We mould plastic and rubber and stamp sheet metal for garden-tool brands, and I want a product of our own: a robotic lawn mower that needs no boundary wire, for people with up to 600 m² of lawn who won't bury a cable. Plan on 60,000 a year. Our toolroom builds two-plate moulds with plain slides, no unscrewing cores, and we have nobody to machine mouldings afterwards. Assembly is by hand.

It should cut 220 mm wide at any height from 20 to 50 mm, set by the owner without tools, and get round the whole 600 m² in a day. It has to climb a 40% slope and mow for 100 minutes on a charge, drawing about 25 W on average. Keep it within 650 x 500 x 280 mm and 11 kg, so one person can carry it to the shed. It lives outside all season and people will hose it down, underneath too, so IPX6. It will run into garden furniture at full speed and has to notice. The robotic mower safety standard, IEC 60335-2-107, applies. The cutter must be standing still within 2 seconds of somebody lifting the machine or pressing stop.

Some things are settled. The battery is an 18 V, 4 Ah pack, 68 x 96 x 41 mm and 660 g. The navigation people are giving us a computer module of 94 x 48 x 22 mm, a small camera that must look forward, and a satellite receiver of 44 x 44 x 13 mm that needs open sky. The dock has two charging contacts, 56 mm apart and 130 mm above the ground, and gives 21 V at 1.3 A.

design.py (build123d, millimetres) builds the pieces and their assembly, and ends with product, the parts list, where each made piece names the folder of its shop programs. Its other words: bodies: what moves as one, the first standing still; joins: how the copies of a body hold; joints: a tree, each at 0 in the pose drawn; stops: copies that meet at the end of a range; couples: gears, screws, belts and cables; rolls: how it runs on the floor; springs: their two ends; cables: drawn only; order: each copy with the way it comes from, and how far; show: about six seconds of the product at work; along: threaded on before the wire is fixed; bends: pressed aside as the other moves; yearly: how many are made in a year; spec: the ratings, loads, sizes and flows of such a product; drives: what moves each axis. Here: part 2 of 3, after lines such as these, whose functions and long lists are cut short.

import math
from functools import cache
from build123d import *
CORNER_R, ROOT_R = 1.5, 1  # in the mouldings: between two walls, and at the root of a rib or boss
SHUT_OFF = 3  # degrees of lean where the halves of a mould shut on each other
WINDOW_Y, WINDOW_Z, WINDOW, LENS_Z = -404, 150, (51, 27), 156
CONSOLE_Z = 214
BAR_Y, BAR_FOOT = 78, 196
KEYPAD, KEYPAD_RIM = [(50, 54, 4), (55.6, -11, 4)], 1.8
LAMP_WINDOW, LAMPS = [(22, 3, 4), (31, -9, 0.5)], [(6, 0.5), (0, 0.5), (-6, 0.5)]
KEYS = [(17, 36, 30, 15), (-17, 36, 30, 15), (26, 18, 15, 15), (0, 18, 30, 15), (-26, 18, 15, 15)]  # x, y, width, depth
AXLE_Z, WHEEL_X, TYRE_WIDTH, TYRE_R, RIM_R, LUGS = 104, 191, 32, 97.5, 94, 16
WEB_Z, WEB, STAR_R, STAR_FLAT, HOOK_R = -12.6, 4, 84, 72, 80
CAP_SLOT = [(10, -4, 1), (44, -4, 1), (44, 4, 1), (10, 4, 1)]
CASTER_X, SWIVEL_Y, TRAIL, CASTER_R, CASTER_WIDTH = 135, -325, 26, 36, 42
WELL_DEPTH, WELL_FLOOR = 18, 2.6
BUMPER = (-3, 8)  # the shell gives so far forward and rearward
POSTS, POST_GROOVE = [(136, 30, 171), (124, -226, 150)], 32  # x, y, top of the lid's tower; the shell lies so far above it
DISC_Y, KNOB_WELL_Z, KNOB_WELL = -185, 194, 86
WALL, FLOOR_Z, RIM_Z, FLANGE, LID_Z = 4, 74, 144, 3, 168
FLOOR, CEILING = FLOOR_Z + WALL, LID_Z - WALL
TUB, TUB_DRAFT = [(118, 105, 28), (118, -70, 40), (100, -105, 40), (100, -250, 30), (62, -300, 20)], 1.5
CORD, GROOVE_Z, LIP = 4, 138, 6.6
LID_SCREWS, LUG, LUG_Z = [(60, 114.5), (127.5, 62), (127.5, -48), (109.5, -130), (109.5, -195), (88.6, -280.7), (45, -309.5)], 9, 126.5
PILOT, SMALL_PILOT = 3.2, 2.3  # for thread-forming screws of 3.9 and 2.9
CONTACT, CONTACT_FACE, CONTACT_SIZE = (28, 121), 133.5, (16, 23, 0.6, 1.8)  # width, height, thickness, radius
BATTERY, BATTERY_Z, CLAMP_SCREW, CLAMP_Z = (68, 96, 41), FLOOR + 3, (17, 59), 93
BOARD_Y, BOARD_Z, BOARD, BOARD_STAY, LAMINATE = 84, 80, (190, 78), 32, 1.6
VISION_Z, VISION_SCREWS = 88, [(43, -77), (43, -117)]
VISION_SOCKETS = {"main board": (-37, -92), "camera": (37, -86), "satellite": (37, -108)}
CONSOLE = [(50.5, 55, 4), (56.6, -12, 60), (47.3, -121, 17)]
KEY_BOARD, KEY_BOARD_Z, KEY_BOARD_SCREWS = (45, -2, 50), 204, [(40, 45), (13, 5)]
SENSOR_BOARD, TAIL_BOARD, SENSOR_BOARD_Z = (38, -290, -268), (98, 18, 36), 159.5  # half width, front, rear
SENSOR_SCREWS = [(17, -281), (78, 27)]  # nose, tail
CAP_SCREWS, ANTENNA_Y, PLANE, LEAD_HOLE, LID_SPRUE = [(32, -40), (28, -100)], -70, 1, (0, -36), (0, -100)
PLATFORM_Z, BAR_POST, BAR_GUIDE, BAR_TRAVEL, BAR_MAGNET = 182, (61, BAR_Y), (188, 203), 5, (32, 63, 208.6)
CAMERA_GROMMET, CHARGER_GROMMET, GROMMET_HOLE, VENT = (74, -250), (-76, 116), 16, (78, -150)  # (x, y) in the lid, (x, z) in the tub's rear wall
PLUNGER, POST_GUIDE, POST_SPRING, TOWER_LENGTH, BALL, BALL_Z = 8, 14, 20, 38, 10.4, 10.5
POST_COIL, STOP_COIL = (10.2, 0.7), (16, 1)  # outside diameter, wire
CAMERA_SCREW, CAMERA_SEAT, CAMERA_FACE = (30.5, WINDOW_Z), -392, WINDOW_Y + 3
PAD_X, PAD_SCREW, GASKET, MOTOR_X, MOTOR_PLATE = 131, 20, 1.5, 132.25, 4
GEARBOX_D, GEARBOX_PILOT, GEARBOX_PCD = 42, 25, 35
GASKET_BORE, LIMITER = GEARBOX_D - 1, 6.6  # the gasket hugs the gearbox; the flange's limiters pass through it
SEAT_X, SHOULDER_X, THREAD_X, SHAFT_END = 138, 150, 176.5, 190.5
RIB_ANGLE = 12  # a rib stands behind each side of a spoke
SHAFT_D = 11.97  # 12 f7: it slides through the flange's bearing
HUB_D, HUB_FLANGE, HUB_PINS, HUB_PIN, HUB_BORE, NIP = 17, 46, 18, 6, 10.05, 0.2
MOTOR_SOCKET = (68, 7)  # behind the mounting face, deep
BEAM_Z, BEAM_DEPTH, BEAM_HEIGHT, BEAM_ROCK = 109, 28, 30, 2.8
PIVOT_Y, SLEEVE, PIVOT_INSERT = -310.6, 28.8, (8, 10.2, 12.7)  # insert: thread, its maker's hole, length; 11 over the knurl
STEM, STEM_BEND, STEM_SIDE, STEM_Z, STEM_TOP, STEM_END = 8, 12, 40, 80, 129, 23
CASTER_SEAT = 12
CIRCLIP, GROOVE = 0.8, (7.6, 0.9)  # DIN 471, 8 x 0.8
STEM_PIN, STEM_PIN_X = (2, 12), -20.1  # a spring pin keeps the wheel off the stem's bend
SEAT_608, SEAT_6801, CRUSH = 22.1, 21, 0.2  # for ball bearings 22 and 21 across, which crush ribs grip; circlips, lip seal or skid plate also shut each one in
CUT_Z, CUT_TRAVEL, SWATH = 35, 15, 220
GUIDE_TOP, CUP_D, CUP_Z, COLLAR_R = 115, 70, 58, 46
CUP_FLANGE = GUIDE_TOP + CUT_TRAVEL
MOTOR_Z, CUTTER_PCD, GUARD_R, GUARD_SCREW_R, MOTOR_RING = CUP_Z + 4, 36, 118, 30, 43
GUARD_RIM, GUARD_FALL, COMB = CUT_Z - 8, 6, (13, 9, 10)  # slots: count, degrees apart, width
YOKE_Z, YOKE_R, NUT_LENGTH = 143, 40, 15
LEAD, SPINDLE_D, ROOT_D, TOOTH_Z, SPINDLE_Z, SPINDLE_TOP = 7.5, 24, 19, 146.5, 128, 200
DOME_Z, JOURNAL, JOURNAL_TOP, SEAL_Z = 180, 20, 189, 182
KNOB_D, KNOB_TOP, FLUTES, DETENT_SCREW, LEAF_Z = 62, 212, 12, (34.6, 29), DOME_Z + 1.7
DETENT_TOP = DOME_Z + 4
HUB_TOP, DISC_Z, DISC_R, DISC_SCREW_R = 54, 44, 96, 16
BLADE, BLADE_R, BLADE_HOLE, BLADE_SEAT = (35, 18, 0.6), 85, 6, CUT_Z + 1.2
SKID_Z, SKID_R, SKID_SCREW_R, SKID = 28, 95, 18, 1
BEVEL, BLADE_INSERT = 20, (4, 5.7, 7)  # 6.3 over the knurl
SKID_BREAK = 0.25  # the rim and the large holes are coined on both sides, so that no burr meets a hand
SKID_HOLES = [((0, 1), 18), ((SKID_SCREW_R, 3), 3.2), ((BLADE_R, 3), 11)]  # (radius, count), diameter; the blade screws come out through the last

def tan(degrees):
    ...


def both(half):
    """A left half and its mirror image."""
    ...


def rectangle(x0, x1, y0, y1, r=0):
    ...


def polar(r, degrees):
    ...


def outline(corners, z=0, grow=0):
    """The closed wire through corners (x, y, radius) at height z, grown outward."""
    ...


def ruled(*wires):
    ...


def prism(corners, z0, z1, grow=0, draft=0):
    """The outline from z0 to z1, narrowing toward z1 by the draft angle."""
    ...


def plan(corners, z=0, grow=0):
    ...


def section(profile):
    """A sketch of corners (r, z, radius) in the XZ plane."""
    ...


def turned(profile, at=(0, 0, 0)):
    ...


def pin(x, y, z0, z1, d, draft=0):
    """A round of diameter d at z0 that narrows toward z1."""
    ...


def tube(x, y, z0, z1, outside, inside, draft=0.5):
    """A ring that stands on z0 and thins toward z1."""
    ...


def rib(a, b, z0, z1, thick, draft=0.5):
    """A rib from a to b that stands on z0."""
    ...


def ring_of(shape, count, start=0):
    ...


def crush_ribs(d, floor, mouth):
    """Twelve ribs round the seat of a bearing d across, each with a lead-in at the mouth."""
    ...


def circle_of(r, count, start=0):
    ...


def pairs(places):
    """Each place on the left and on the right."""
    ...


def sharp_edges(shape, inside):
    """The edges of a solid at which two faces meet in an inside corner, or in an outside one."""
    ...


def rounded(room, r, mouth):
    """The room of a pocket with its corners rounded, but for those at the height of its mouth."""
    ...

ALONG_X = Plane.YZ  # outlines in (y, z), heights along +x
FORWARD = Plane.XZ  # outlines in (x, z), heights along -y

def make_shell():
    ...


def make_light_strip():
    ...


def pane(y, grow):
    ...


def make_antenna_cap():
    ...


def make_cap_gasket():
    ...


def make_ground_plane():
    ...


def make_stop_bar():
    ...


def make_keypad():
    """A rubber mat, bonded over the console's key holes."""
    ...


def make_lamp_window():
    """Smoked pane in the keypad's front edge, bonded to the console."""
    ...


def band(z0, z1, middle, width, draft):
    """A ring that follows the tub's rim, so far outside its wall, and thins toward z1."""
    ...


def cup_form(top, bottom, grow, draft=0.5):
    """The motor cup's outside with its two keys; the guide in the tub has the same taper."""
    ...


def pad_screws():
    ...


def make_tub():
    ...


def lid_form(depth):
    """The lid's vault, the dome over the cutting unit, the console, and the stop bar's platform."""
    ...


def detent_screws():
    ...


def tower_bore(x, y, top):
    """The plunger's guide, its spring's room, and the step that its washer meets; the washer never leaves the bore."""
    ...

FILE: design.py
def make_lid():
    with BuildPart() as lid:
        add([lid_form(0), prism(both(TUB), RIM_Z, RIM_Z + FLANGE, LIP, 1), band(RIM_Z, GROOVE_Z + 0.68 * CORD, CORD / 2, 2.2, 2)])
        fillet(sharp_edges(lid.part, True).filter_by_position(Axis.Z, RIM_Z + 1, CONSOLE_Z), CORNER_R)
        fillet(sharp_edges(lid.part, True).filter_by_position(Axis.Z, RIM_Z - 1, RIM_Z + 1), 0.8)
        add([pin(x, y, RIM_Z, RIM_Z + FLANGE, LUG + 1, 1) for x, y in pairs(LID_SCREWS)])
        # Towers for the shell's posts, on ears outside the seal
        for (x, y, top), wall in zip(POSTS, (TUB[0][0], TUB[3][0])):
            for side in (1, -1):
                add([prism([(side * (wall + 2), y + 19), (side * (x + 11), y + 10, 8), (side * (x + 11), y - 10, 8), (side * (wall + 2), y - 19)], RIM_Z, RIM_Z + FLANGE, 0, 1),
                     pin(side * x, y, RIM_Z, top, 19.2, 2), pin(side * x, y, RIM_Z, top - TOWER_LENGTH, 19.2, 0.6)])
                # Two splayed braces take a bump to the vault
                shoulder = min(top - 1, LID_Z - 7)
                slope = FORWARD * prism([(side * (wall - 9), RIM_Z), (side * (wall - 9), LID_Z - 6), (side * (wall - 2), LID_Z - 6), (side * (x - 9), shoulder), (side * x, shoulder), (side * x, RIM_Z)], -y - 30, -y + 30)
                add([rib((side * (wall - 4), y + way * 16), (side * (x - 4), y + way * 4), RIM_Z, LID_Z, 2.8) & slope for way in (1, -1)])
        # Two ribs ahead of the console, which the shell's knob well meets at the end of the bumper's travel
        buffer_y = DISC_Y + math.sqrt((KNOB_WELL / 2 + 2.75) ** 2 - 8.8 ** 2) + BUMPER[1]
        add([rib((x, CONSOLE[-1][1] + 2), (x, buffer_y - 0.3), CEILING, KNOB_WELL_Z + 9, 3) for x in (10, -10)])
        relief = pin(0, LAMP_WINDOW[-1][1] + 7.2, CONSOLE_Z, CONSOLE_Z + 1.2, 16, -10)  # the keypad's rim clears the scar of the lamp window's gate
        add(prism(both(KEYPAD), CONSOLE_Z, CONSOLE_Z + 1.2, 0, 10).cut(prism(both(KEYPAD), CONSOLE_Z, CONSOLE_Z + 1.2, -KEYPAD_RIM, -10), relief))
        # Bearing of the height spindle, and the stop bar's posts and end stops
        add([pin(0, DISC_Y, DOME_Z, JOURNAL_TOP, JOURNAL + 6.4, 1), *(pin(x, y, DOME_Z, DOME_Z + 0.5, 7) for x, y in detent_screws())])
        add([pin(x, y, BAR_GUIDE[1], PLATFORM_Z, 7.8, -0.5) for x, y in pairs([BAR_POST])])
        add([rib((x, 54), (x, 94.5), PLATFORM_Z, BAR_FOOT - BAR_TRAVEL, 2.4) for x in (38, -38)])
        # Hollow it, leaving the bosses of the small boards and the forks that hold the main board
        hanging = [pin(x, y, KEY_BOARD_Z, CONSOLE_Z, 6, -1) for x, y in pairs(KEY_BOARD_SCREWS)] + [pin(x, y, SENSOR_BOARD_Z, LID_Z, 6, -1) for x, y in pairs(SENSOR_SCREWS)]
        hanging += [pin(x, y, DOME_Z - 8, DOME_Z, 6, -1) for x, y in detent_screws()]
        top = BOARD_Z + BOARD[1]
        jaw = [(LAMINATE / 2 + 0.1, top + 0.5), (LAMINATE / 2 + 0.15, top - 2.5), (4.2, top - 8)]  # its mouth finds the board within 3 each way
        notch = ALONG_X * prism([(BOARD_Y + y, z) for y, z in both(jaw)], -50, 50)
        hanging += [rib((x, BOARD_Y - 6), (x, 104), PLATFORM_Z, top - 7.5, 2.6) - notch for x in (BOARD_STAY, -BOARD_STAY)]
        add(lid_form(WALL).cut(*hanging), mode=Mode.SUBTRACT)
        holes = [pin(x, y, RIM_Z, RIM_Z + FLANGE, 4.4) for x, y in pairs(LID_SCREWS)] + [tower_bore(*post) for post in pairs(POSTS)]
        holes += [pin(0, DISC_Y, DOME_Z - WALL, DOME_Z - 0.5, JOURNAL + 2.6, 20)]  # leads the spindle and its O-ring in
        holes += [pin(0, DISC_Y, DOME_Z - WALL, JOURNAL_TOP, JOURNAL + 0.45, 0.5), *(pin(x, y, DOME_Z + 0.5, DOME_Z - 6.2, SMALL_PILOT, 0.5) for x, y in detent_screws())]
        holes += [pin(x, y, z0, z1, PILOT, 0.5) for x, y in pairs([BAR_POST]) for z0, z1 in ((BAR_GUIDE[1], PLATFORM_Z + 7.5), (PLATFORM_Z - WALL, PLATFORM_Z + 5))]
        holes += [pin(x, y, z, z + 7, SMALL_PILOT, 0.5) for places, z in ((KEY_BOARD_SCREWS, KEY_BOARD_Z), (SENSOR_SCREWS, SENSOR_BOARD_Z)) for x, y in pairs(places)]
        holes += [pin(x, y, CONSOLE_Z - WALL, CONSOLE_Z, d, 1) for places, d in ((pairs(CAP_SCREWS), 4.5), ([LEAD_HOLE], 10), (LAMPS, 2.8)) for x, y in places]
        holes += [prism(rectangle(x - w / 2 + 1.5, x + w / 2 - 1.5, y - d / 2 + 1, y + d / 2 - 1, 2), CONSOLE_Z - WALL, CONSOLE_Z, 0, 1) for x, y, w, d in KEYS]
        add(holes + [pin(*CAMERA_GROMMET, CEILING, LID_Z, GROMMET_HOLE + 0.1, 0.7), pin(*VENT, CEILING, LID_Z, 9.1, 0.7)], mode=Mode.SUBTRACT)
    return lid.part


def make_battery_pad():
    with BuildPart() as pad:
        with BuildSketch():
            RectangleRounded(*BATTERY[:2], 6)
            RectangleRounded(BATTERY[0] - 30, BATTERY[1] - 30, 5, mode=Mode.SUBTRACT)
        extrude(amount=4)
    return pad.part


def clamp_form(depth):
    top, end = BATTERY_Z + BATTERY[2] + 3, BATTERY[1] / 2 + 3.6
    return ALONG_X * prism(both([(end + (top - CLAMP_Z + 3) * tan(SHUT_OFF), CLAMP_Z - 3), (end, top, 4)]), -50, 50, -depth)


def make_battery_clamp():
    (x, y), top = CLAMP_SCREW, BATTERY_Z + BATTERY[2] + 3
    with BuildPart() as clamp:
        add([clamp_form(0), prism(rectangle(-30, 30, -y - 6, y + 6), CLAMP_Z, CLAMP_Z + 3)])
        add([rib((at, -y + 12), (at, y - 12), top - 1, top + 6, 2.2, 1) for at in (-20, 0, 20)] + [rib((-20, at), (20, at), top - 1, top + 6, 2.2, 1) for at in (-26, 0, 26)])
        add(clamp_form(3), mode=Mode.SUBTRACT)
        add(prism(rectangle(-x - 7, x + 7, -y - 5.5, y + 5.5, 5), CLAMP_Z, top + 10, 0, 1), mode=Mode.INTERSECT)
        with Locations(*pairs([(x, y, CLAMP_Z + 3), (x, -y, CLAMP_Z + 3)])):
            Hole(2.2)
    return clamp.part


def make_charging_contact():
    """An angle; the origin is under the screw, and the dock meets the leg that hangs down."""
    (width, height, thick, r), face, back = CONTACT_SIZE, CONTACT_FACE - CONTACT[1], TUB[0][1] + LIP + 0.2 - CONTACT[1]
    with BuildPart() as contact:
        extrude(ALONG_X * plan([(back, 0), (back, thick), (face, thick, r + thick), (face, -height), (face - thick, -height), (face - thick, 0, r)]), width / 2, both=True)
        Hole(2.2)
    return contact.part


def make_post_head():
    """A plunger with the ball that the shell's grommet snaps over; z = 0 is the top of its tower."""
    r, end = PLUNGER / 2, -POST_GUIDE - POST_SPRING
    with BuildPart() as head:
        revolve(section([(0, end), (r - 0.4, end), (r, end + 0.6), (r, 0), (7, 0), (7, 3), (3.8, 3), (3.8, 9), (0, 9)]), Axis.Z)
        with Locations((0, 0, BALL_Z)):
            Sphere(BALL / 2)
        add([pin(0, 0, end, end + 13, PILOT, 0.5), pin(0, 0, 16, end + 15.5, 3.8, 0.6)], mode=Mode.SUBTRACT)
    return head.part


def make_post_grommet():
    """A hollow rubber column, 65 Shore A, that bends about 5 N/mm in a bump. It is buttoned into the shell, snaps over the ball and stands on the plunger's collar; z = 0 is the top of the tower."""
    groove, lip = POST_GROOVE, POST_GROOVE + WELL_FLOOR
    with BuildPart() as grommet:
        revolve(section([(4.8, 3), (8, 3, 1), (12, 20, 10), (12, groove - 4), (14, groove - 4, 1), (14, groove), (9.4, groove), (9.4, lip), (12, lip), (12, lip + 1.5), (8.5, lip + 4.5),
                         (6.2, lip + 4.5), (6, 20), (BALL / 2 + 0.1, BALL_Z), (3.9, BALL_Z), (3.9, 4.5)]), Axis.Z)
        with Locations((0, 0, BALL_Z)):
            Sphere(BALL / 2, mode=Mode.SUBTRACT)
    return grommet.part


def make_coil(outer, wire, length):
    with BuildPart() as coil:
        revolve(section(rectangle(outer / 2 - wire, outer / 2, 0, length)), Axis.Z)
    return coil.part


def make_post_spring():
    return make_coil(*POST_COIL, POST_SPRING)


def make_stop_spring():
    return make_coil(*STOP_COIL, BAR_FOOT - PLATFORM_Z)


def make_main_board():
    with BuildPart() as board:
        with BuildSketch():
            RectangleRounded(*BOARD, 2)
        extrude(amount=LAMINATE)
    return board.part


def make_small_board(size, screws):
    half, front, rear = size
    with BuildPart() as board:
        extrude(plan(rectangle(-half, half, front, rear, 2)), LAMINATE)
        with Locations(*pairs(screws)):
            Hole(1.6)
    return board.part


def make_key_board():
    return make_small_board(KEY_BOARD, KEY_BOARD_SCREWS)


def make_sensor_board():
    return make_small_board(SENSOR_BOARD, SENSOR_SCREWS[:1])


def make_tail_board():
    return make_small_board(TAIL_BOARD, SENSOR_SCREWS[1:])


# ======== Wheels: z is the axis, outward; z = 0 is the outer face
def star(notch_r=2):
    corners = []
    for k in range(6):
        corners += [(*polar(STAR_R, 60 * k - 14), 2), (*polar(STAR_R + 0.6, 60 * k), 80), (*polar(STAR_R, 60 * k + 14), 2), *((*polar(STAR_FLAT + 1, 60 * k + a), notch_r) for a in (20, 40))]
    return corners


def tongues():
    return ring_of(prism([(81.5, -10, 2), (93, -22), (93, 22), (81.5, 10, 2)], -1.2, 1), 3, 30)


def wheel_form():
    """The wheel's outside, as the tyre is moulded round it."""
    return turned([(0, 0), (RIM_R - 2, 0), (RIM_R - 2, -1.2), (RIM_R - 0.6, -1.2), (RIM_R, -TYRE_WIDTH), (0, -TYRE_WIDTH)]).cut(*tongues())


def make_drive_wheel():
    back = WEB_Z - WEB
    with BuildPart() as wheel:
        add(wheel_form())
        add(rounded(prism(star(), 0, WEB_Z, 0.5, 1), CORNER_R, 0), mode=Mode.SUBTRACT)
        # Hollow and ribbed on its inner side
        room, mouth = Rot(0, 0, RIB_ANGLE) * pin(0, 0, -TYRE_WIDTH, -WEB, 2 * (RIM_R - 2.8), 1.5), 3 - TYRE_WIDTH
        ribs = [spoke for start in (RIB_ANGLE, -RIB_ANGLE) for spoke in ring_of(rib((28, 0), (RIM_R, 0), 0, mouth, 2.6), 6, start)] + [tube(0, 0, back + 1, mouth, 58, 53)]
        over_ribs = pin(0, 0, -TYRE_WIDTH, mouth, 2 * RIM_R)
        pockets = room.cut(prism(star(5.2), 0, back, 3.2, 1), over_ribs, *ribs).solids()
        add([room & over_ribs, *(rounded(pocket, CORNER_R, mouth) for pocket in pockets)], mode=Mode.SUBTRACT)
        add([pin(0, 0, back, WEB_Z, HUB_D + 0.2, 0.5), *(pin(x, y, back, WEB_Z, HUB_PIN + 0.2, 0.5) for x, y in circle_of(HUB_PINS, 4))], mode=Mode.SUBTRACT)
        add(ring_of(prism(rectangle(HOOK_R - 1.4, HOOK_R + 1.7, -4.4, 4.4, 0.5), back, WEB_Z, 0, -1), 2), mode=Mode.SUBTRACT)
    return wheel.part


def make_tyre():
    with BuildPart() as tyre:
        revolve(section([(RIM_R - 3, 0), (TYRE_R - 0.3, 0, 1.5), (TYRE_R, -TYRE_WIDTH / 2), (TYRE_R - 0.3, -TYRE_WIDTH, 1.5), (RIM_R - 1, -TYRE_WIDTH)]), Axis.Z)
        lug = [(TYRE_R - 1.5, -2.8), (AXLE_Z, -1.7, 0.6), (AXLE_Z, 1.7, 0.6), (TYRE_R - 1.5, 2.8)]
        add(ring_of(prism(lug, -TYRE_WIDTH / 2, -1.6, 0, 0.6), LUGS, 180 / LUGS) + ring_of(prism(lug, -TYRE_WIDTH / 2, 1.6 - TYRE_WIDTH, 0, 0.6), LUGS))
        add([tongue & pin(0, 0, -2, 0, 2 * RIM_R) for tongue in tongues()])
        add(wheel_form(), mode=Mode.SUBTRACT)
    return tyre.part


DISH = Location((32, 0, -6), (0, -5.5, 0))  # the cap's face along a spoke


@cache
def cap_form():
    """Dish, six valleys between the spokes, a slot in each spoke, and the boss."""
    dish = turned([(0, -6), (32, -6), (84, -1), (110, -1), (110, -40), (0, -40)])
    valley = ruled(outline([(56, -4.5, 2), (92, -19, 1), (92, 19, 1), (56, 4.5, 2)], -10), outline([(37, -5, 2), (94, -35, 1), (94, 35, 1), (37, 5, 2)], 0))
    slot = DISH * ruled(outline(CAP_SLOT, -3.8), outline(rectangle(3, 48.5, -8.5, 8.5, 3), 1))
    hexagon = lambda r: [(*polar(r, 60 * k), r / 2.2) for k in range(6)]
    boss = ruled(outline(hexagon(34.5), -7), outline(hexagon(23), 4))
    return dish.cut(*ring_of(valley, 6, 30), *ring_of(slot, 6)) + boss.fillet(5, boss.faces().sort_by(Axis.Z)[-1].edges())


def make_wheel_cap():
    back = WEB_Z - WEB
    with BuildPart() as cap:
        blank = prism(star(), WEB_Z - 0.2, 10, -0.3)
        add(cap_form() & blank.chamfer(1, None, blank.faces().sort_by(Axis.Z)[0].edges()))  # its lowest edge clears the corner of the wheel's recess
        add(Pos(0, 0, -2.6) * cap_form(), mode=Mode.SUBTRACT)
        add(ring_of(DISH * prism(CAP_SLOT, -3, -8, -0.3, 7), 6), mode=Mode.SUBTRACT)  # the wheel shows through the slots
        # Snap hooks; their ramps draw the cap home and let go when it is prised off
        hook = [(HOOK_R - 0.2, -3), (HOOK_R + 1.7, -3), (HOOK_R + 1.55, back), (HOOK_R + 2.4, back - 0.5), (HOOK_R + 2.35, back - 0.9), (HOOK_R + 0.9, back - 3.5), (HOOK_R + 0.1, back - 3.5)]
        add(ring_of(FORWARD * prism(hook, -5, 5) & prism(rectangle(HOOK_R - 2, HOOK_R + 4, -4.1, 4.1), -2, -22, 0, 0.6), 2))
    return cap.part


def flat_shaft(z0, z1, d):
    """A round with a flat 1 deep."""
    return pin(0, 0, z0, z1, d) & prism(rectangle(-d, d, -d, d / 2 - 1), z0, z1)


def hub_levels():
    """Its end on the shaft's shoulder, the two faces of its flange, and the end of its pilot and pins."""
    return SHOULDER_X - WHEEL_X, WEB_Z - WEB - 3, WEB_Z - WEB, WEB_Z - NIP


def make_wheel_hub():
    """Steel. The nut nips the wheel's web and then bears on the pilot, which stands 1.7 beyond the shaft's flat."""
    start, under, back, end = hub_levels()
    with BuildPart() as hub:
        revolve(section([(0, start), (HUB_D / 2, start), (HUB_D / 2, under), (HUB_FLANGE / 2, under), (HUB_FLANGE / 2, back), (HUB_D / 2, back), (HUB_D / 2, end), (0, end)]), Axis.Z)
        add([pin(x, y, back, end, HUB_PIN) for x, y in circle_of(HUB_PINS, 4)])
        add(flat_shaft(start, end, HUB_BORE), mode=Mode.SUBTRACT)
    return hub.part


def pad_outline():
    return rectangle(-26, 26, -26, 26, 6)


def make_motor_flange():
    """Carries the gearmotor, the outer bearing and the lip seal; z = 0 lies on the gearbox."""
    seat = SEAT_X - MOTOR_X
    with BuildPart() as flange:
        add([prism(pad_outline(), 0, MOTOR_PLATE, 0, 1), pin(0, 0, MOTOR_PLATE, seat + 9, 26.6, 1)])
        revolve(section([(0, 0), (GEARBOX_PILOT / 2 + 0.05, 0), (GEARBOX_PILOT / 2 + 0.05, 2.1), (9, 2.1), (9.1, seat), (SEAT_6801 / 2, seat), (SEAT_6801 / 2 + 0.05, seat + 8.5), (11, seat + 9), (0, seat + 9)]), Axis.Z, mode=Mode.SUBTRACT)
        add(crush_ribs(21, seat, seat + 5))
        add([pin(x, y, 0, PAD_X - MOTOR_X, LIMITER, 1) for x, y in pad_screws()])  # the screws clamp through these, not through the gasket
        add([pin(x, y, MOTOR_PLATE, PAD_X - MOTOR_X, 4.4) for x, y in pad_screws() + circle_of(GEARBOX_PCD / 2, 4)], mode=Mode.SUBTRACT)
    return flange.part


def make_motor_gasket():
    with BuildPart() as gasket:
        extrude(plan(pad_outline()), GASKET)
        Hole(GASKET_BORE / 2)
        with Locations(*pad_screws()):
            Hole(LIMITER / 2)
    return gasket.part


# ======== Front beam and casters
def beam_outline():
    return rectangle(-CASTER_X, CASTER_X, -BEAM_DEPTH / 2, BEAM_DEPTH / 2)


def make_beam():
    """An H-section about its pivot, with a pair of bearing seats at each end."""
    half = BEAM_HEIGHT / 2
    with BuildPart() as beam:
        add([prism(beam_outline(), 0, half, 0, 0.6), *(pin(x, 0, 0, half, 29, 1) for x in (CASTER_X, -CASTER_X))])
        ribs = [rib((side * x, -12 * way), (side * (x + 26), 12 * way), 0, half + 1, 2.4) for side in (1, -1) for x, way in ((15, 1), (41, -1), (67, 1), (93, -1))]
        ribs += [FORWARD * pin(0, 0, -20, 20, 18.6), *(pin(x, 0, 0, half + 1, 27, 0.6) for x in (CASTER_X, -CASTER_X))]
        add([rounded(pocket, ROOT_R, half) for pocket in prism(beam_outline(), 1.5, half, -3.1, -0.6).cut(*ribs).solids()], mode=Mode.SUBTRACT)
        add([turned([(0, 0), (9.9, 0), (10, half - 7.05), (SEAT_608 / 2, half - 7.05), (SEAT_608 / 2 + 0.06, half - 0.5), (11.5, half), (0, half)], (x, 0, 0)) for x in (CASTER_X, -CASTER_X)], mode=Mode.SUBTRACT)
        add([Pos(x, 0) * ridge for x in (CASTER_X, -CASTER_X) for ridge in crush_ribs(22, half - 7.05, half - 0.5)])
        mirror(about=Plane.XY)
        add([FORWARD * pin(0, 0, 0, way * BEAM_DEPTH / 2, 12.3, -0.5) for way in (1, -1)], mode=Mode.SUBTRACT)
    return beam.part


def make_pivot_sleeve():
    with BuildPart() as sleeve:
        revolve(section(rectangle(4.5, 6, 0, SLEEVE)), Axis.Z)
    return sleeve.part


def stem_corners(side):
    """Down the swivel's axis, inward over the wheel, down beside it, and out through it."""
    return [(0, 0, STEM_TOP), (0, 0, STEM_Z), (-side * STEM_SIDE, 0, STEM_Z), (-side * STEM_SIDE, TRAIL, CASTER_R), (side * STEM_END, TRAIL, CASTER_R)]


def stem_grooves(side):
    """For the circlips: from and to up the swivel's axis, over and under the beam; then along the wheel's axis."""
    span = lambda at, way: sorted((at, at + way * GROOVE[1]))
    return [span(BEAM_Z + way * BEAM_HEIGHT / 2, way) for way in (1, -1)], [span(side * (CASTER_SEAT + 7), side)]


def make_left_stem():
    upright, level = stem_grooves(1)
    with BuildPart() as stem:
        with BuildLine():
            FilletPolyline(*stem_corners(1), radius=STEM_BEND)
        with BuildSketch(Plane.XY.offset(STEM_TOP)):
            Circle(STEM / 2)
        sweep()
        chamfer([edge for face in stem.faces().filter_by(GeomType.PLANE) for edge in face.edges()], 0.5)
        add([tube(0, 0, *span, STEM + 1, GROOVE[0], 0) for span in upright] + [ALONG_X * tube(TRAIL, CASTER_R, *span, STEM + 1, GROOVE[0], 0) for span in level], mode=Mode.SUBTRACT)
        add(FORWARD * pin(STEM_PIN_X, CASTER_R, -TRAIL - STEM, STEM - TRAIL, STEM_PIN[0]), mode=Mode.SUBTRACT)
    return stem.part


def make_right_stem():
    return mirror(make_left_stem(), Plane.YZ)


def make_caster_half():
    half = CASTER_WIDTH / 2
    outside = [(32.6, 0), (33, 14), (34, 14), (34, 15.6), (32.6, 19, 3), (24, half, 12), (11.5, half)]
    seat = [(SEAT_608 / 2, half - 0.5), (SEAT_608 / 2, CASTER_SEAT), (9.5, CASTER_SEAT), (9.7, 0)]
    inside = [(12.6, 0), (12.8, 9), (13.8, 10), (14, half - 3, 1), (24, half - 3, 9), (30, 15.6, 2), (29.9, 12), (30.1, 0)]
    with BuildPart() as shell:
        revolve(section(outside + seat + inside), Axis.Z)
        add(crush_ribs(22, CASTER_SEAT, CASTER_SEAT + 7))
        # A groove round the hub, and three tongues sunk into the shoulder
        add(tube(0, 0, half, half - 0.8, 31.6, 29, 10), mode=Mode.SUBTRACT)
        tongue = prism(rectangle(21, 40, -6, 6, 5), half - 4, half + 1) - turned([(0, 0), (36, 0), (36, half - 3.4), (24, half - 0.7), (0, half - 0.7)])
        add(ring_of(tongue, 3, 30), mode=Mode.SUBTRACT)
        # The step of the weld: a lip round one half of the rim, and its recess round the other
        revolve(Rot(0, 0, 2) * section([(30.1, 0), (31.3, 0), (31.2, -1.5), (30.2, -1.5)]), Axis.Z, 176)
        revolve(Rot(0, 0, 180) * section([(29, 0), (31.35, 0), (31.25, 1.6), (29, 1.6)]), Axis.Z, 180, mode=Mode.SUBTRACT)
    return shell.part


def make_caster_tyre():
    with BuildPart() as tyre:
        revolve(section([(31.9, 0), (32.3, 14), (34.6, 14), (CASTER_R + 0.3, 0, 60), (34.6, -14), (32.3, -14)]), Axis.Z)  # stretched 2% over the halves
        add(ring_of(FORWARD * prism([(33.9, -15), (35.3, 0), (33.9, 15), (40, 15), (40, -15)], -0.8, 0.8), 18, 10), mode=Mode.SUBTRACT)
    return tyre.part

# ======== Cutting unit: the origin is on the ground, on the disc's axis
def make_motor_cup():
    with BuildPart() as cup:
        add(cup_form(CUP_FLANGE, CUP_Z, 0))
        revolve(section([(0, CUP_FLANGE), (COLLAR_R, CUP_FLANGE), (COLLAR_R - 0.1, CUP_FLANGE + 8), (COLLAR_R - 2.2, CUP_FLANGE + 8), (COLLAR_R - 2.4, CUP_FLANGE + 3), (0, CUP_FLANGE + 3)]), Axis.Z)
        fillet(sharp_edges(cup.part, True).filter_by_position(Axis.Z, CUP_FLANGE - 0.1, CUP_FLANGE + 0.1), CORNER_R)
        add([pin(x, y, CUP_FLANGE + 3, YOKE_Z, 8.4, 1) for x, y in circle_of(YOKE_R, 3, 90)])
        fillet(sharp_edges(cup.part, True).filter_by_position(Axis.Z, CUP_FLANGE + 2.9, YOKE_Z), ROOT_R)
        bosses = [pin(x, y, CUP_Z, CUP_Z + 15, 8.4, 1) for x, y in circle_of(GUARD_SCREW_R, 3, 90)]
        add(rounded(pin(0, 0, CUP_FLANGE + 3, MOTOR_Z, CUP_D - 5.6, 0.5), CORNER_R, CUP_FLANGE + 3).cut(*bosses), mode=Mode.SUBTRACT)
        holes = [pin(x, y, YOKE_Z, CUP_FLANGE + 2.4, PILOT, 0.5) for x, y in circle_of(YOKE_R, 3, 90)] + [pin(x, y, CUP_Z, CUP_Z + 12.5, PILOT, 0.5) for x, y in circle_of(GUARD_SCREW_R, 3, 90)]
        holes.append(tube(0, 0, MOTOR_Z, MOTOR_Z - 1.5, MOTOR_RING + 5, MOTOR_RING - 0.4, 2))  # for the O-ring, which encloses the shaft's and the screws' holes
        add(holes + [pin(0, 0, CUP_Z, MOTOR_Z, 22.2), *(pin(x, y, CUP_Z, MOTOR_Z, 4.4) for x, y in circle_of(CUTTER_PCD / 2, 4, 45))], mode=Mode.SUBTRACT)
    return cup.part


def coil_of(profile, z, degrees):
    """A section (r, height), swept along the height thread from the +x side at z."""
    path = Edge.make_helix(LEAD, LEAD * degrees / 360, SPINDLE_D / 2, center=(0, 0, z))
    return Solid.sweep(section([(r, z + up) for r, up in profile]), Wire([path]), is_frenet=True)


def tooth(play, degrees, z):
    """What fills the groove of the thread, which has flanks of 30 degrees."""
    width = lambda r: 1.15 + (r - ROOT_D / 2) * tan(30) - play
    inner, outer = ROOT_D / 2 + play, SPINDLE_D / 2 + 0.8
    return coil_of([(inner, -width(inner)), (outer, -width(outer)), (outer, width(outer)), (inner, width(inner))], z, degrees)


def make_yoke():
    """The nut of the height adjuster, with a single turn of thread, on three arms."""
    with BuildPart() as yoke:
        add(pin(0, 0, YOKE_Z, YOKE_Z + NUT_LENGTH, SPINDLE_D + 7, 1))
        add(ring_of(prism(rectangle(0, YOKE_R + 4.5, -6.5, 6.5, 4), YOKE_Z, YOKE_Z + 3, 0, 1), 3, 90))
        web = rib((13, 0), (YOKE_R - 5, 0), YOKE_Z + 2, YOKE_Z + NUT_LENGTH, 2.4) & turned([(0, YOKE_Z), (YOKE_R - 5, YOKE_Z), (YOKE_R - 5, YOKE_Z + 4), (14, YOKE_Z + NUT_LENGTH - 2), (0, YOKE_Z + NUT_LENGTH - 2)])
        add(ring_of(web, 3, 90))
        add([pin(0, 0, TOOTH_Z + 3.5, z, SPINDLE_D + 0.6, -1) for z in (YOKE_Z, YOKE_Z + NUT_LENGTH)], mode=Mode.SUBTRACT)
        add(tooth(0.25, 330, TOOTH_Z))
        add([pin(x, y, YOKE_Z, YOKE_Z + 3, 4.4) for x, y in circle_of(YOKE_R, 3, 90)], mode=Mode.SUBTRACT)
    return yoke.part


def hexagon(across_flats):
    return circle_of(across_flats / math.sqrt(3), 6)


def make_spindle():
    stop, r = YOKE_Z + NUT_LENGTH + CUT_TRAVEL, JOURNAL / 2
    with BuildPart() as spindle:
        add(pin(0, 0, SPINDLE_Z, stop, SPINDLE_D))
        add([tooth(0, 360, TOOTH_Z + k * LEAD) for k in range(-3, 3)], mode=Mode.SUBTRACT)
        # Flats where the mould parts
        add(prism(both([(ROOT_D / 2 - 0.7, 14), (ROOT_D / 2 - 0.25, 0), (ROOT_D / 2 - 0.7, -14)]), SPINDLE_Z, stop), mode=Mode.INTERSECT)
        revolve(section([(0, stop), (14, stop), (14, stop + 2.7), (r, stop + 2.8), (r, SEAL_Z - 1.4), (8.6, SEAL_Z - 1.3), (8.6, SEAL_Z + 1.3), (r, SEAL_Z + 1.4),
                         (r, JOURNAL_TOP - 1.5), (r - 0.8, JOURNAL_TOP - 0.3), (0, JOURNAL_TOP)]), Axis.Z)
        extrude(plan(hexagon(10), JOURNAL_TOP - 1), SPINDLE_TOP - JOURNAL_TOP + 1)
        add([pin(0, 0, SPINDLE_Z, JOURNAL_TOP - 3.4, 14, 0.8), pin(0, 0, SPINDLE_TOP, JOURNAL_TOP - 1, PILOT, 0.5)], mode=Mode.SUBTRACT)
    return spindle.part


def make_knob():
    foot, r = DOME_Z + 1, KNOB_D / 2
    with BuildPart() as knob:
        revolve(section([(r, foot), (r - 0.55, KNOB_TOP, 3), (5, KNOB_TOP, 1), (4.8, SPINDLE_TOP + 2.5), (2.2, SPINDLE_TOP + 2.5), (2.2, JOURNAL_TOP + 1), (7.6, JOURNAL_TOP + 1), (7.9, KNOB_TOP - 2.8, ROOT_R),
                         (10.6, KNOB_TOP - 2.8, ROOT_R), (10.8, JOURNAL_TOP), (12.8, JOURNAL_TOP), (13, KNOB_TOP - 2.8, ROOT_R), (r - 3.7, KNOB_TOP - 2.8, CORNER_R), (r - 3.2, foot)]), Axis.Z)
        add([pin(x, y, foot, KNOB_TOP, 12, -1) for x, y in circle_of(r + 4.5, FLUTES)], mode=Mode.SUBTRACT)
        add(prism(hexagon(10.1), SPINDLE_TOP, JOURNAL_TOP, 0, -0.5), mode=Mode.SUBTRACT)
    return knob.part


def make_detent():
    """A leaf between two screws; its nose presses into the knob's flutes."""
    (x, y), foot, top = DETENT_SCREW, DOME_Z + 0.5, DETENT_TOP
    with BuildPart() as detent:
        add([rib((x, -y), (x, y), LEAF_Z, top, 1.4, 1), *(pin(x, side * y, LEAF_Z, end, 6.6, 1) for side in (1, -1) for end in (foot, top))])
        add(prism([(x, -4.5), (KNOB_D / 2 - 3.3, 0, 2), (x, 4.5)], LEAF_Z, top, 0, 1))
        add([pin(x, side * y, foot, top, 3.3) for side in (1, -1)], mode=Mode.SUBTRACT)
    return detent.part


def bellows_line(shift):
    """The wall from the tub's collar to the cup's, moved outward by shift."""
    low, folds = FLOOR + 10, 4
    pitch = (CUP_FLANGE - 1 - low) / folds
    zigzag = [(COLLAR_R + shift + (6.5 if k % 2 else 0), low + k * pitch / 2) for k in range(2 * folds + 1)]
    return [(COLLAR_R + shift, FLOOR), *zigzag, (COLLAR_R + shift, CUP_FLANGE + 8)]


def make_bellows():
    with BuildPart() as bellows:
        lead_in = [(COLLAR_R + 0.6, FLOOR), (COLLAR_R - 0.3, FLOOR + ROOT_R)]  # clears the root of the tub's collar
        revolve(section(lead_in + bellows_line(-0.3)[1:] + bellows_line(1.7)[::-1]), Axis.Z)
    return bellows.part


def comb_slots():
    count, apart, width = COMB
    slot = prism(rectangle(GUARD_R - 9, GUARD_R + 5, -width / 2, width / 2), GUARD_RIM, CUT_Z + 7, 0, 4)
    return [Rot(0, 0, apart * (k - (count - 1) / 2) - 90) * slot for k in range(count)]


def make_guard():
    """Its top falls away from the tub, and its rim ends 8 under the blades, level with the skid plate."""
    under, edge = CUP_Z - 3, CUP_Z - GUARD_FALL
    with BuildPart() as guard:
        revolve(section([(23, CUP_Z), (38, CUP_Z), (52, edge + 1), (GUARD_R - 2, edge, 8), (GUARD_R, GUARD_RIM), (GUARD_R - 3, GUARD_RIM), (GUARD_R - 4.8, edge - 3, 5), (51.4, edge - 2), (37.4, under),
                         (25.6, under), (25.4, DISC_Z + 1.5), (23.3, DISC_Z + 1.5)]), Axis.Z)
        add(ring_of(rib((52, 0), (GUARD_R - 4, 0), edge - 2, edge - 5.5, 2, 1), 6))
        add([*comb_slots(), *(pin(x, y, under, CUP_Z, 4.4) for x, y in circle_of(GUARD_SCREW_R, 3, 90))], mode=Mode.SUBTRACT)
    return guard.part


def hub_profile():
    """Boss, flange, the disc's pilot, and the spigot that bears on the skid plate's bearing."""
    return [(8, HUB_TOP), (8, DISC_Z + 6), (21, DISC_Z + 6), (21, DISC_Z), (10, DISC_Z), (10, DISC_Z - 2.5), (9.5, DISC_Z - 3), (6, DISC_Z - 3), (6, SKID_Z + 7.3), (5.7, SKID_Z + 7)]


def make_disc_hub():
    with BuildPart() as hub:
        revolve(section([(4, SKID_Z + 7), (4, HUB_TOP), *hub_profile()]), Axis.Z)
        extrude(plan(rectangle(0, 5, -1, 1), SKID_Z), HUB_TOP - SKID_Z, mode=Mode.SUBTRACT)  # keyway to DIN 6885, 2 x 2
        with Locations((0, 0, HUB_TOP)), PolarLocations(DISC_SCREW_R, 3, 60):
            Hole(2)
    return hub.part


def make_disc():
    under = DISC_Z - 3
    with BuildPart() as disc:
        revolve(section([(10.1, under), (52, under), (70, BLADE_SEAT), (DISC_R, BLADE_SEAT), (DISC_R - 0.2, BLADE_SEAT + 6), (DISC_R - 2.2, BLADE_SEAT + 6), (DISC_R - 2.4, BLADE_SEAT + 3),
                         (70.4, BLADE_SEAT + 3), (52.4, DISC_Z), (10.1, DISC_Z)]), Axis.Z)
        add([pin(x, y, BLADE_SEAT + 1, BLADE_SEAT + BLADE_INSERT[2], 12.6, 1) for x, y in circle_of(BLADE_R, 3)])
        add(ring_of(rib((54, 0), (DISC_R - 1.5, 0), BLADE_SEAT + 1, BLADE_SEAT + 6, 2, 1) - turned([(0, 0), (0, under), (52, under), (70, BLADE_SEAT), (70, 0)]), 6, 30))
        add([pin(x, y, BLADE_SEAT, BLADE_SEAT + BLADE_INSERT[2], BLADE_INSERT[1]) for x, y in circle_of(BLADE_R, 3)], mode=Mode.SUBTRACT)
        add([pin(x, y, under, DISC_Z, 4.4) for x, y in circle_of(DISC_SCREW_R, 3, 60)], mode=Mode.SUBTRACT)
    return disc.part


def blade_outline():
    tip = SWATH / 2 - BLADE_R
    return rectangle(tip - BLADE[0], tip, -BLADE[1] / 2, BLADE[1] / 2, 1)


def make_blade():
    """About its pivot; both long edges are ground."""
    _, width, thick = BLADE
    with BuildPart() as blade:
        extrude(plan(blade_outline()), thick)
        Hole(BLADE_HOLE / 2)
        extrude(ALONG_X * plan(both([(width / 2, 0), (width / 2 - 1 / tan(BEVEL), 1)])), BLADE[0], both=True, mode=Mode.INTERSECT)
    return blade.part


def make_blade_screw():
    """z = 0 is the shoulder, which bears on the disc's insert."""
    neck = BLADE_SEAT - CUT_Z
    with BuildPart() as screw:
        revolve(section([(0, -6), (2, -6), (2, 0), (2.85, 0), (2.85, neck), (4.2, neck), (4.2, neck + 2.4, 0.6), (0, neck + 2.4)]), Axis.Z)
        extrude(plan(hexagon(3), neck + 2.4), 2, dir=(0, 0, -1), mode=Mode.SUBTRACT)
    return screw.part


def make_skid_hub():
    with BuildPart() as hub:
        revolve(section([(11.4, SKID_Z), (14, SKID_Z), (13.8, SKID_Z + 9), (9.5, SKID_Z + 9), (9.5, SKID_Z + 7), (SEAT_608 / 2, SKID_Z + 7), (SEAT_608 / 2, SKID_Z + 0.4)]), Axis.Z)
        add(crush_ribs(22, SKID_Z + 7, SKID_Z + 0.4))
        add([pin(x, y, SKID_Z, SKID_Z + 8, 6.6, 1) for x, y in circle_of(SKID_SCREW_R, 3)] + ring_of(rib((12.5, 0), (SKID_SCREW_R, 0), SKID_Z, SKID_Z + 7, 3), 3))
        add([pin(x, y, SKID_Z, SKID_Z + 8, SMALL_PILOT + 0.1, 0.5) for x, y in circle_of(SKID_SCREW_R, 3)], mode=Mode.SUBTRACT)
    return hub.part


def skid_line(z, edge):
    return [(0, z), (28, z, 10), (50, z + 3, 10), (edge, z + 3)]


def make_skid_plate():
    with BuildPart() as plate:
        revolve(section(skid_line(SKID_Z - SKID, SKID_R) + skid_line(SKID_Z, SKID_R)[::-1]), Axis.Z)
        for places, d in SKID_HOLES:
            with Locations(*[(x, y, CUT_Z) for x, y in circle_of(*places)]):
                Hole(d / 2)
        chamfer([edge for edge in sharp_edges(plate.part, False) if edge.radius > 5], SKID_BREAK)
    return plate.part


# ======== Bought parts
def make_ring(bore, outside, height):
    with BuildPart() as ring:
        revolve(section(rectangle(bore / 2, outside / 2, 0, height)), Axis.Z)
    return ring.part


def make_608():
    """The inner ring with its raceway, and the outer ring with its row of balls drawn as one round."""
    balls = lambda r: Pos(0, 0, 3.5) * Torus(7.5, r)
    return make_ring(8, 12.5, 7) - balls(2.03), make_ring(13, 22, 7) + balls(1.98)


def make_tapping_screw(d, length):
    head, height = {3.9: (7.4, 3.2), 2.9: (5.5, 2.4)}[d]
    with BuildPart() as screw:
        revolve(section([(0, -length), (0.1 * d, -length), (d / 2, 0.8 * d - length), (d / 2, 0), (head / 2, 0), (head / 2, 0.58 * height), (head / 3, height), (0, height)]), Axis.Z)
        extrude(plan(hexagon(0.7 * d), height), 0.55 * height, dir=(0, 0, -1), mode=Mode.SUBTRACT)
    return screw.part


def make_button_screw(d, length):
    with BuildPart() as screw:
        revolve(section([(0, -length), (0.39 * d, -length), (d / 2, 0.12 * d - length), (d / 2, 0), (0.95 * d, 0), (0.95 * d, 0.08 * d), (0.86 * d, 0.22 * d), (0.39 * d, 0.55 * d), (0, 0.55 * d)]), Axis.Z)
        extrude(plan(hexagon(0.62 * d), 0.55 * d), 0.33 * d, dir=(0, 0, -1), mode=Mode.SUBTRACT)
    return screw.part


def make_pivot_bolt():
    with BuildPart() as bolt:
        extrude(plan(hexagon(13)), 5.3)
        add(pin(0, 0, 0, -40, 8))
    return bolt.part


def make_wheel_nut():
    with BuildPart() as nut:
        extrude(plan(hexagon(13)), 6.8)
        add(pin(0, 0, 6.8, 9.2, 12.2, 20))
        Hole(4)
    return nut.part


def make_magnet(d, height):
    with BuildPart() as magnet:
        Cylinder(d / 2, height, align=(Align.CENTER, Align.CENTER, Align.MIN))
    return magnet.part


def make_o_ring(bore):
    with BuildPart() as ring:
        Torus(bore / 2 + 1, 1)
    return ring.part


def make_lip_seal():
    with BuildPart() as seal:
        revolve(section([(10.6, 0), (10.7, 4), (6.6, 4), (5.9, 1.6), (6.6, 0.8), (7.6, 2.8), (9.2, 2.8), (9.2, 0)]), Axis.Z)
    return seal.part


def make_insert(d, hole, length, head=0):
    """Its mouth is counterbored; a head lies at its far end. Its knurl, which melts 0.3 to 0.4 deep into the hole's wall, is left off."""
    with BuildPart() as insert:
        revolve(section([(d / 2, -length), (hole / 2 + 0.03, -length), (hole / 2 + 0.03, 0), (d / 2 + 0.15, 0), (d / 2 + 0.15, -1), (d / 2, -1)]), Axis.Z)
        if head:
            add(tube(0, 0, -length, -length - 0.8, head, d, 0))
    return insert.part


def make_circlip():
    with BuildPart() as clip:
        with BuildSketch():
            with Locations((0, 0.3)):
                Circle(5)
            with Locations((1.6, -5.4), (-1.6, -5.4)):
                Circle(1.5)
                Circle(0.6, mode=Mode.SUBTRACT)
            Circle(GROOVE[0] / 2, mode=Mode.SUBTRACT)
            with Locations((0, -5)):
                Rectangle(0.8, 6, mode=Mode.SUBTRACT)
        extrude(amount=CIRCLIP)
    return clip.part


def make_cord_seal():
    path = outline(both(TUB), GROOVE_Z + CORD / 2, CORD / 2)
    with BuildPart() as cord:
        with BuildSketch(Plane(path @ 0, z_dir=path % 0)):
            Circle(CORD / 2)
        sweep(path=path)
    return cord.part


def make_grommet():
    """Moulded onto its lead, whose plug passes the hole first; z = 0 is the outside of the wall."""
    r = GROMMET_HOLE / 2
    with BuildPart() as grommet:
        revolve(section([(2, 3), (r + 2.5, 2, 1), (r + 2.5, 0), (r + 0.45, 0), (r + 0.45, -WALL), (r + 1.3, -WALL), (r - 0.3, -WALL - 2), (2, -WALL - 2)]), Axis.Z)
    return grommet.part


def make_vent():
    with BuildPart() as vent:
        revolve(section([(0, 4), (7.5, 4, 1.5), (7.5, 0), (4.45, 0), (4.45, -WALL), (4.95, -WALL), (4.1, -WALL - 2.5), (3.4, -WALL - 2.5), (3.4, 2), (0, 2)]), Axis.Z)
    return vent.part


def make_gearmotor():
    """Three planetary stages and a brushless motor; z = 0 is the mounting face."""
    r = GEARBOX_D / 2
    with BuildPart() as case:
        revolve(section([(6.05, 2), (GEARBOX_PILOT / 2, 2), (GEARBOX_PILOT / 2, 0), (r, 0), (r, -46), (r - 1, -46), (r - 1, -49), (r - 0.3, -49), (r - 0.3, -80, 2), (r - 3, -80), (r - 3, -85, 1),
                         (0, -85), (0, -14.1), (6.05, -14.1)]), Axis.Z)
        add([pin(x, y, 0, -9, 4) for x, y in circle_of(GEARBOX_PCD / 2, 4)], mode=Mode.SUBTRACT)
        behind, deep = MOTOR_SOCKET  # sunk into the can, so that the unit passes the tub's bore; its lead is plugged in afterwards
        add(prism(rectangle(-3.5, 3.5, r - deep, r), 9 - behind, -9 - behind), mode=Mode.SUBTRACT)
    return case.part


def make_wheel_shaft():
    shoulder, thread = SHOULDER_X - MOTOR_X, THREAD_X - MOTOR_X
    with BuildPart() as shaft:
        add([pin(0, 0, -14, shoulder - 0.5, SHAFT_D), pin(0, 0, shoulder - 0.5, shoulder, SHAFT_D, 25), flat_shaft(shoulder, thread, 10), pin(0, 0, thread, SHAFT_END - MOTOR_X, 8)])
    return shaft.part


def make_cutting_motor():
    with BuildPart() as case:
        revolve(section([(5.05, -2), (11, -2), (11, 0), (25, 0), (25, 9), (24.5, 9), (24.5, 46, 3), (9, 46), (9, 49, 1), (0, 49), (0, 30.1), (5.05, 30.1)]), Axis.Z)
        add([pin(x, y, 0, 8, 4) for x, y in circle_of(CUTTER_PCD / 2, 4, 45)], mode=Mode.SUBTRACT)
    return case.part


def make_cutting_shaft():
    end = SKID_Z + 0.5
    with BuildPart() as shaft:
        revolve(section([(2.5, end), (3.99, end), (3.99, HUB_TOP), (5, HUB_TOP), (5, MOTOR_Z + 30), (0, MOTOR_Z + 30), (0, end + 12), (2.5, end + 12)]), Axis.Z)
        extrude(plan(rectangle(3, 4.8, -0.99, 0.99), HUB_TOP - 12), 10)
    return shaft.part


def make_battery():
    with BuildPart() as pack:
        Box(*BATTERY, align=(Align.CENTER, Align.CENTER, Align.MIN))
        fillet(pack.edges(), 6)
    return pack.part


def make_vision_module():
    (x, rear), (_, front) = VISION_SCREWS
    with BuildPart() as module:
        extrude(plan(rectangle(-x - 4, x + 4, front - 4, rear + 4, 3)), 2)
        extrude(plan(rectangle(-x + 6, x - 6, front - 2, rear + 2, 1), 2), 8)
        add([prism(rectangle(at - 0.8, at + 0.8, front - 2, rear + 2), 10, 22) for at in range(-30, 31, 6)])
        add([prism(rectangle(u - 5, u + 5, v - 4, v + 4), 3.5, 8.5) for u, v in VISION_SOCKETS.values()], mode=Mode.SUBTRACT)
        with Locations(*[(x, y, 2) for x, y in pairs(VISION_SCREWS)]):
            Hole(1.6)
    return module.part


def make_receiver():
    with BuildPart() as receiver:
        extrude(plan(rectangle(-22, 22, -22, 22, 3)), 7)
        extrude(plan(rectangle(-17.5, 17.5, -17.5, 17.5, 3), 7), 6)
    return receiver.part


def make_window():
    with BuildPart() as glass:
        extrude(Face(pane(WINDOW_Y, 0)), 1.1, dir=(0, -1, 0))
    return glass.part


def make_camera():
    x, z = CAMERA_SCREW
    with BuildPart() as camera:
        extrude(Face(pane(CAMERA_FACE, 1)), CAMERA_SEAT + 8 - CAMERA_FACE, dir=(0, 1, 0))
        extrude(FORWARD * plan(rectangle(-x - 3.2, x + 3.2, z - 5, z + 5, 3), -CAMERA_SEAT), 2, dir=(0, 1, 0))
        add(FORWARD * turned([(0, 0), (5.6, 0), (5.6, 1.8), (4, 1.8), (3.2, 0.8), (0, 1.7)], (0, LENS_Z, -CAMERA_FACE)))
        add([FORWARD * pin(side * x, z, -CAMERA_SEAT, -CAMERA_SEAT - 2, 3.2) for side in (1, -1)], mode=Mode.SUBTRACT)
        add(FORWARD * pin(0, z, -CAMERA_SEAT - 8, -CAMERA_SEAT - 3, 8), mode=Mode.SUBTRACT)  # its socket
    return camera.part


# ======== Places
SIDES = (1, -1)  # left, right
FLIP = Rot(180, 0, 0)
CUTTER = Pos(0, DISC_Y)


def axle(side, x):
    """On the drive axle, with z pointing outward."""
    return Location(Plane((side * x, 0, AXLE_Z), x_dir=(0, side, 0), z_dir=(side, 0, 0)))


def caster(side, way):
    """In the middle of a caster wheel, with z pointing to the left or to the right."""
    return Location(Plane((side * CASTER_X, SWIVEL_Y + TRAIL, CASTER_R), x_dir=(0, 1, 0), z_dir=(way, 0, 0)))


def swivel(side, z):
    return Pos(side * CASTER_X, SWIVEL_Y, z)


def pivot(ahead):
    """On the beam's pivot, with z pointing forward."""
    return Pos(0, PIVOT_Y - ahead, BEAM_Z) * Rot(90, 0, 0)


def rear_wall(x, z):
    """On the tub's rear wall, with z pointing outward."""
    return Pos(x, TUB[0][1] - (RIM_Z - z) * tan(TUB_DRAFT), z) * Rot(-90 - TUB_DRAFT, 0, 0)


def blade_place(k, z):
    return CUTTER * Rot(0, 0, 120 * k) * Pos(BLADE_R, 0, z)


if __name__ == "__main__":
    screw_13, screw_16, small_8, small_9 = (make_tapping_screw(*size) for size in ((3.9, 13), (3.9, 16), (2.9, 8), (2.9, 9.5)))
    m4_8, m4_10, big_washer, washer = make_button_screw(4, 8), make_button_screw(4, 10), make_ring(8.4, 24, 2), make_ring(4.3, 12, 1)
    (inner_608, outer_608), circlip = make_608(), make_circlip()
    wheel, tyre, wheel_cap, hub, flange, gasket = make_drive_wheel(), make_tyre(), make_wheel_cap(), make_wheel_hub(), make_motor_flange(), make_motor_gasket()
    half, tread, strip, contact, blade, blade_screw = make_caster_half(), make_caster_tyre(), make_light_strip(), make_charging_contact(), make_blade(), make_blade_screw()
    spring, head, grommet, stop_spring = make_post_spring(), make_post_head(), make_post_grommet(), make_stop_spring()
    low, high = BEAM_Z - BEAM_HEIGHT / 2, BEAM_Z + BEAM_HEIGHT / 2
    bearings = [place for side in SIDES for place in (swivel(side, low), swivel(side, high - 7), *(caster(side, way) * Pos(0, 0, CASTER_SEAT) for way in SIDES))]
    retainers = [place for side in SIDES for place in (swivel(side, low - CIRCLIP), swivel(side, high), caster(side, side) * Pos(0, 0, CASTER_SEAT + 7))]
    assembly = Compound(children=[
        # Chassis
        Location() * make_tub(),  # Tub-1
        Location() * make_cord_seal(),  # Cord seal-1
        Location() * make_lid(),  # Lid-1
        *[Pos(x, y, RIM_Z + FLANGE) * screw_16 for x, y in pairs(LID_SCREWS)],  # Lid screw
        *[place * make_grommet() for place in (Pos(*CAMERA_GROMMET, LID_Z), rear_wall(*CHARGER_GROMMET))],  # Cable grommet
        Pos(*VENT, LID_Z) * make_vent(),  # Vent-1
        # Supply and boards
        Pos(0, 0, FLOOR) * make_battery_pad(),  # Battery pad-1
        Pos(0, 0, BATTERY_Z) * make_battery(),  # Battery-1
        Location() * make_battery_clamp(),  # Battery clamp-1
        *[Pos(x, side * y, CLAMP_Z + 3) * screw_16 for x, y in pairs([CLAMP_SCREW]) for side in SIDES],  # Clamp screw
        Pos(0, BOARD_Y + LAMINATE / 2, BOARD_Z + BOARD[1] / 2) * Rot(90, 0, 0) * make_main_board(),  # Main board-1
        Pos(0, 0, VISION_Z) * make_vision_module(),  # Vision module-1
        *[Pos(x, y, VISION_Z + 2) * small_9 for x, y in pairs(VISION_SCREWS)],  # Vision screw
        Pos(0, 0, KEY_BOARD_Z - LAMINATE) * make_key_board(),  # Key board-1
        Pos(0, 0, SENSOR_BOARD_Z - LAMINATE) * make_sensor_board(),  # Sensor board-1
        Pos(0, 0, SENSOR_BOARD_Z - LAMINATE) * make_tail_board(),  # Tail board-1
        *[Pos(x, y, z - LAMINATE) * FLIP * small_8 for places, z in ((KEY_BOARD_SCREWS, KEY_BOARD_Z), (SENSOR_SCREWS, SENSOR_BOARD_Z)) for x, y in pairs(places)],  # Board screw
        *[Pos(x, y, RIM_Z) * contact for x, y in pairs([CONTACT])],  # Charging contact
        *[Pos(x, y, RIM_Z + CONTACT_SIZE[2]) * screw_13 for x, y in pairs([CONTACT])],  # Contact screw
        # Console
        Location() * make_keypad(),  # Keypad-1
        Location() * make_lamp_window(),  # Lamp window-1
        Pos(0, 0, CONSOLE_Z) * make_ground_plane(),  # Ground plane-1
        Pos(0, ANTENNA_Y, CONSOLE_Z + PLANE) * make_receiver(),  # Satellite receiver-1
        Pos(0, 0, CONSOLE_Z) * make_cap_gasket(),  # Cap gasket-1
        Location() * make_antenna_cap(),  # Antenna cap-1
        *[Pos(x, y, CONSOLE_Z - WALL) * FLIP * screw_16 for x, y in pairs(CAP_SCREWS)],  # Cap screw
        *[Pos(x, y, PLATFORM_Z) * stop_spring for x, y in pairs([BAR_POST])],  # Stop spring
        Location() * make_stop_bar(),  # Stop bar-1
        *[Pos(x, y + 2.5, z) * Rot(90, 0, 0) * make_magnet(10, 5) for x, y, z in pairs([BAR_MAGNET])],  # Stop magnet
        *[Pos(x, y, BAR_GUIDE[1]) * washer for x, y in pairs([BAR_POST])],  # Stop washer
        *[Pos(x, y, BAR_GUIDE[1] + 1) * screw_13 for x, y in pairs([BAR_POST])],  # Stop screw
        # Drive
        *[axle(side, PAD_X) * gasket for side in SIDES],  # Motor gasket
        *[axle(side, MOTOR_X) * flange for side in SIDES],  # Motor flange
        *[axle(side, MOTOR_X) * make_gearmotor() for side in SIDES],  # Gearmotor
        *[axle(side, MOTOR_X) * make_wheel_shaft() for side in SIDES],  # Wheel shaft
        *[axle(side, MOTOR_X + MOTOR_PLATE) * Pos(*place) * m4_10 for side in SIDES for place in circle_of(GEARBOX_PCD / 2, 4)],  # Gearmotor screw
        *[axle(side, MOTOR_X + MOTOR_PLATE) * Pos(*place) * screw_16 for side in SIDES for place in pad_screws()],  # Flange screw
        *[axle(side, SEAT_X) * make_ring(12, 14.9, 5) for side in SIDES],  # Shaft bearing inner ring
        *[axle(side, SEAT_X) * make_ring(15.4, 21, 5) for side in SIDES],  # Shaft bearing outer ring
        *[axle(side, SEAT_X + 5) * make_lip_seal() for side in SIDES],  # Lip seal
        *[axle(side, WHEEL_X) * hub for side in SIDES],  # Wheel hub
        *[axle(side, WHEEL_X) * wheel for side in SIDES],  # Drive wheel
        *[axle(side, WHEEL_X) * tyre for side in SIDES],  # Tyre
        *[axle(side, WHEEL_X + WEB_Z) * big_washer for side in SIDES],  # Wheel washer
        *[axle(side, WHEEL_X + WEB_Z + 2) * make_wheel_nut() for side in SIDES],  # Wheel nut
        *[axle(side, WHEEL_X) * wheel_cap for side in SIDES],  # Wheel cap
        # Beam and casters
        pivot(0) * make_insert(*PIVOT_INSERT),  # Pivot insert-1
        pivot(0) * make_pivot_sleeve(),  # Pivot sleeve-1
        pivot(SLEEVE) * big_washer,  # Pivot washer-1
        pivot(SLEEVE + 2) * make_pivot_bolt(),  # Pivot bolt-1
        Pos(0, SWIVEL_Y, BEAM_Z) * make_beam(),  # Beam-1
        swivel(1, 0) * make_left_stem(),  # Left stem-1
        swivel(-1, 0) * make_right_stem(),  # Right stem-1
        *[place * inner_608 for place in bearings],  # Caster bearing inner ring
        *[place * outer_608 for place in bearings],  # Caster bearing outer ring
        *[place * circlip for place in retainers],  # Circlip
        *[swivel(side, CASTER_R) * Pos(side * STEM_PIN_X, TRAIL + STEM_PIN[1] / 2) * Rot(90, 0, 0) * make_ring(1.2, STEM_PIN[0] + 0.06, STEM_PIN[1]) for side in SIDES],  # Stem pin
        *[caster(side, way) * half for side in SIDES for way in SIDES],  # Caster half
        *[caster(side, 1) * tread for side in SIDES],  # Caster tyre
        # Cutting unit
        CUTTER * make_bellows(),  # Bellows-1
        *[CUTTER * Pos(0, 0, z) * make_ring(2 * COLLAR_R + 3.2, 2 * COLLAR_R + 5.2, 4.8) for z in (FLOOR + 2, CUP_FLANGE + 1.6)],  # Bellows tie
        CUTTER * make_motor_cup(),  # Motor cup-1
        CUTTER * Pos(0, 0, MOTOR_Z - 0.5) * make_o_ring(MOTOR_RING),  # Motor O-ring-1
        CUTTER * Pos(0, 0, MOTOR_Z) * make_cutting_motor(),  # Cutting motor-1
        CUTTER * make_cutting_shaft(),  # Cutting shaft-1
        *[CUTTER * Pos(x, y, CUP_Z) * FLIP * m4_10 for x, y in circle_of(CUTTER_PCD / 2, 4, 45)],  # Cutting motor screw
        CUTTER * make_yoke(),  # Yoke-1
        *[CUTTER * Pos(x, y, YOKE_Z + 3) * screw_13 for x, y in circle_of(YOKE_R, 3, 90)],  # Yoke screw
        CUTTER * make_spindle(),  # Spindle-1
        CUTTER * Pos(0, 0, SEAL_Z) * make_o_ring(17),  # Spindle O-ring-1
        CUTTER * make_knob(),  # Knob-1
        CUTTER * Pos(0, 0, SPINDLE_TOP + 2.5) * screw_13,  # Knob screw-1
        CUTTER * make_detent(),  # Detent-1
        *[Pos(x, y, DETENT_TOP) * small_9 for x, y in detent_screws()],  # Detent screw
        CUTTER * make_guard(),  # Guard-1
        *[CUTTER * Pos(x, y, CUP_Z - 3) * FLIP * screw_13 for x, y in circle_of(GUARD_SCREW_R, 3, 90)],  # Guard screw
        CUTTER * make_disc_hub(),  # Disc hub-1
        CUTTER * make_disc(),  # Disc-1
        *[CUTTER * Pos(x, y, DISC_Z - 3) * FLIP * m4_8 for x, y in circle_of(DISC_SCREW_R, 3, 60)],  # Disc screw
        *[blade_place(k, BLADE_SEAT) * FLIP * make_insert(*BLADE_INSERT, head=8) for k in range(3)],  # Blade insert
        *[blade_place(k, CUT_Z + 0.05) * blade for k in range(3)],  # Blade
        *[blade_place(k, BLADE_SEAT) * FLIP * blade_screw for k in range(3)],  # Blade screw
        CUTTER * Pos(0, 0, SKID_Z) * inner_608,  # Skid bearing inner ring-1
        CUTTER * Pos(0, 0, SKID_Z) * outer_608,  # Skid bearing outer ring-1
        CUTTER * make_skid_hub(),  # Skid hub-1
        CUTTER * make_skid_plate(),  # Skid plate-1
        *[CUTTER * Pos(x, y, SKID_Z - SKID) * FLIP * small_8 for x, y in circle_of(SKID_SCREW_R, 3)],  # Skid screw
        CUTTER * Pos(0, 0, SKID_Z - 1) * make_ring(5.3, 10, 1),  # Shaft washer-1
        CUTTER * Pos(0, 0, SKID_Z - 1) * FLIP * make_button_screw(5, 10),  # Shaft screw-1
        # Shell
        *[Pos(*top) * head for top in pairs(POSTS)],  # Post head
        *[Pos(x, y, z - POST_GUIDE - POST_SPRING) * spring for x, y, z in pairs(POSTS)],  # Post spring
        *[Pos(x, y, z - POST_GUIDE - POST_SPRING) * FLIP * washer for x, y, z in pairs(POSTS)],  # Post washer
        *[Pos(x, y, z - POST_GUIDE - POST_SPRING - 1) * FLIP * screw_13 for x, y, z in pairs(POSTS)],  # Post screw
        *[Pos(*top) * grommet for top in pairs(POSTS)],  # Post grommet
        Location() * make_shell(),  # Shell-1
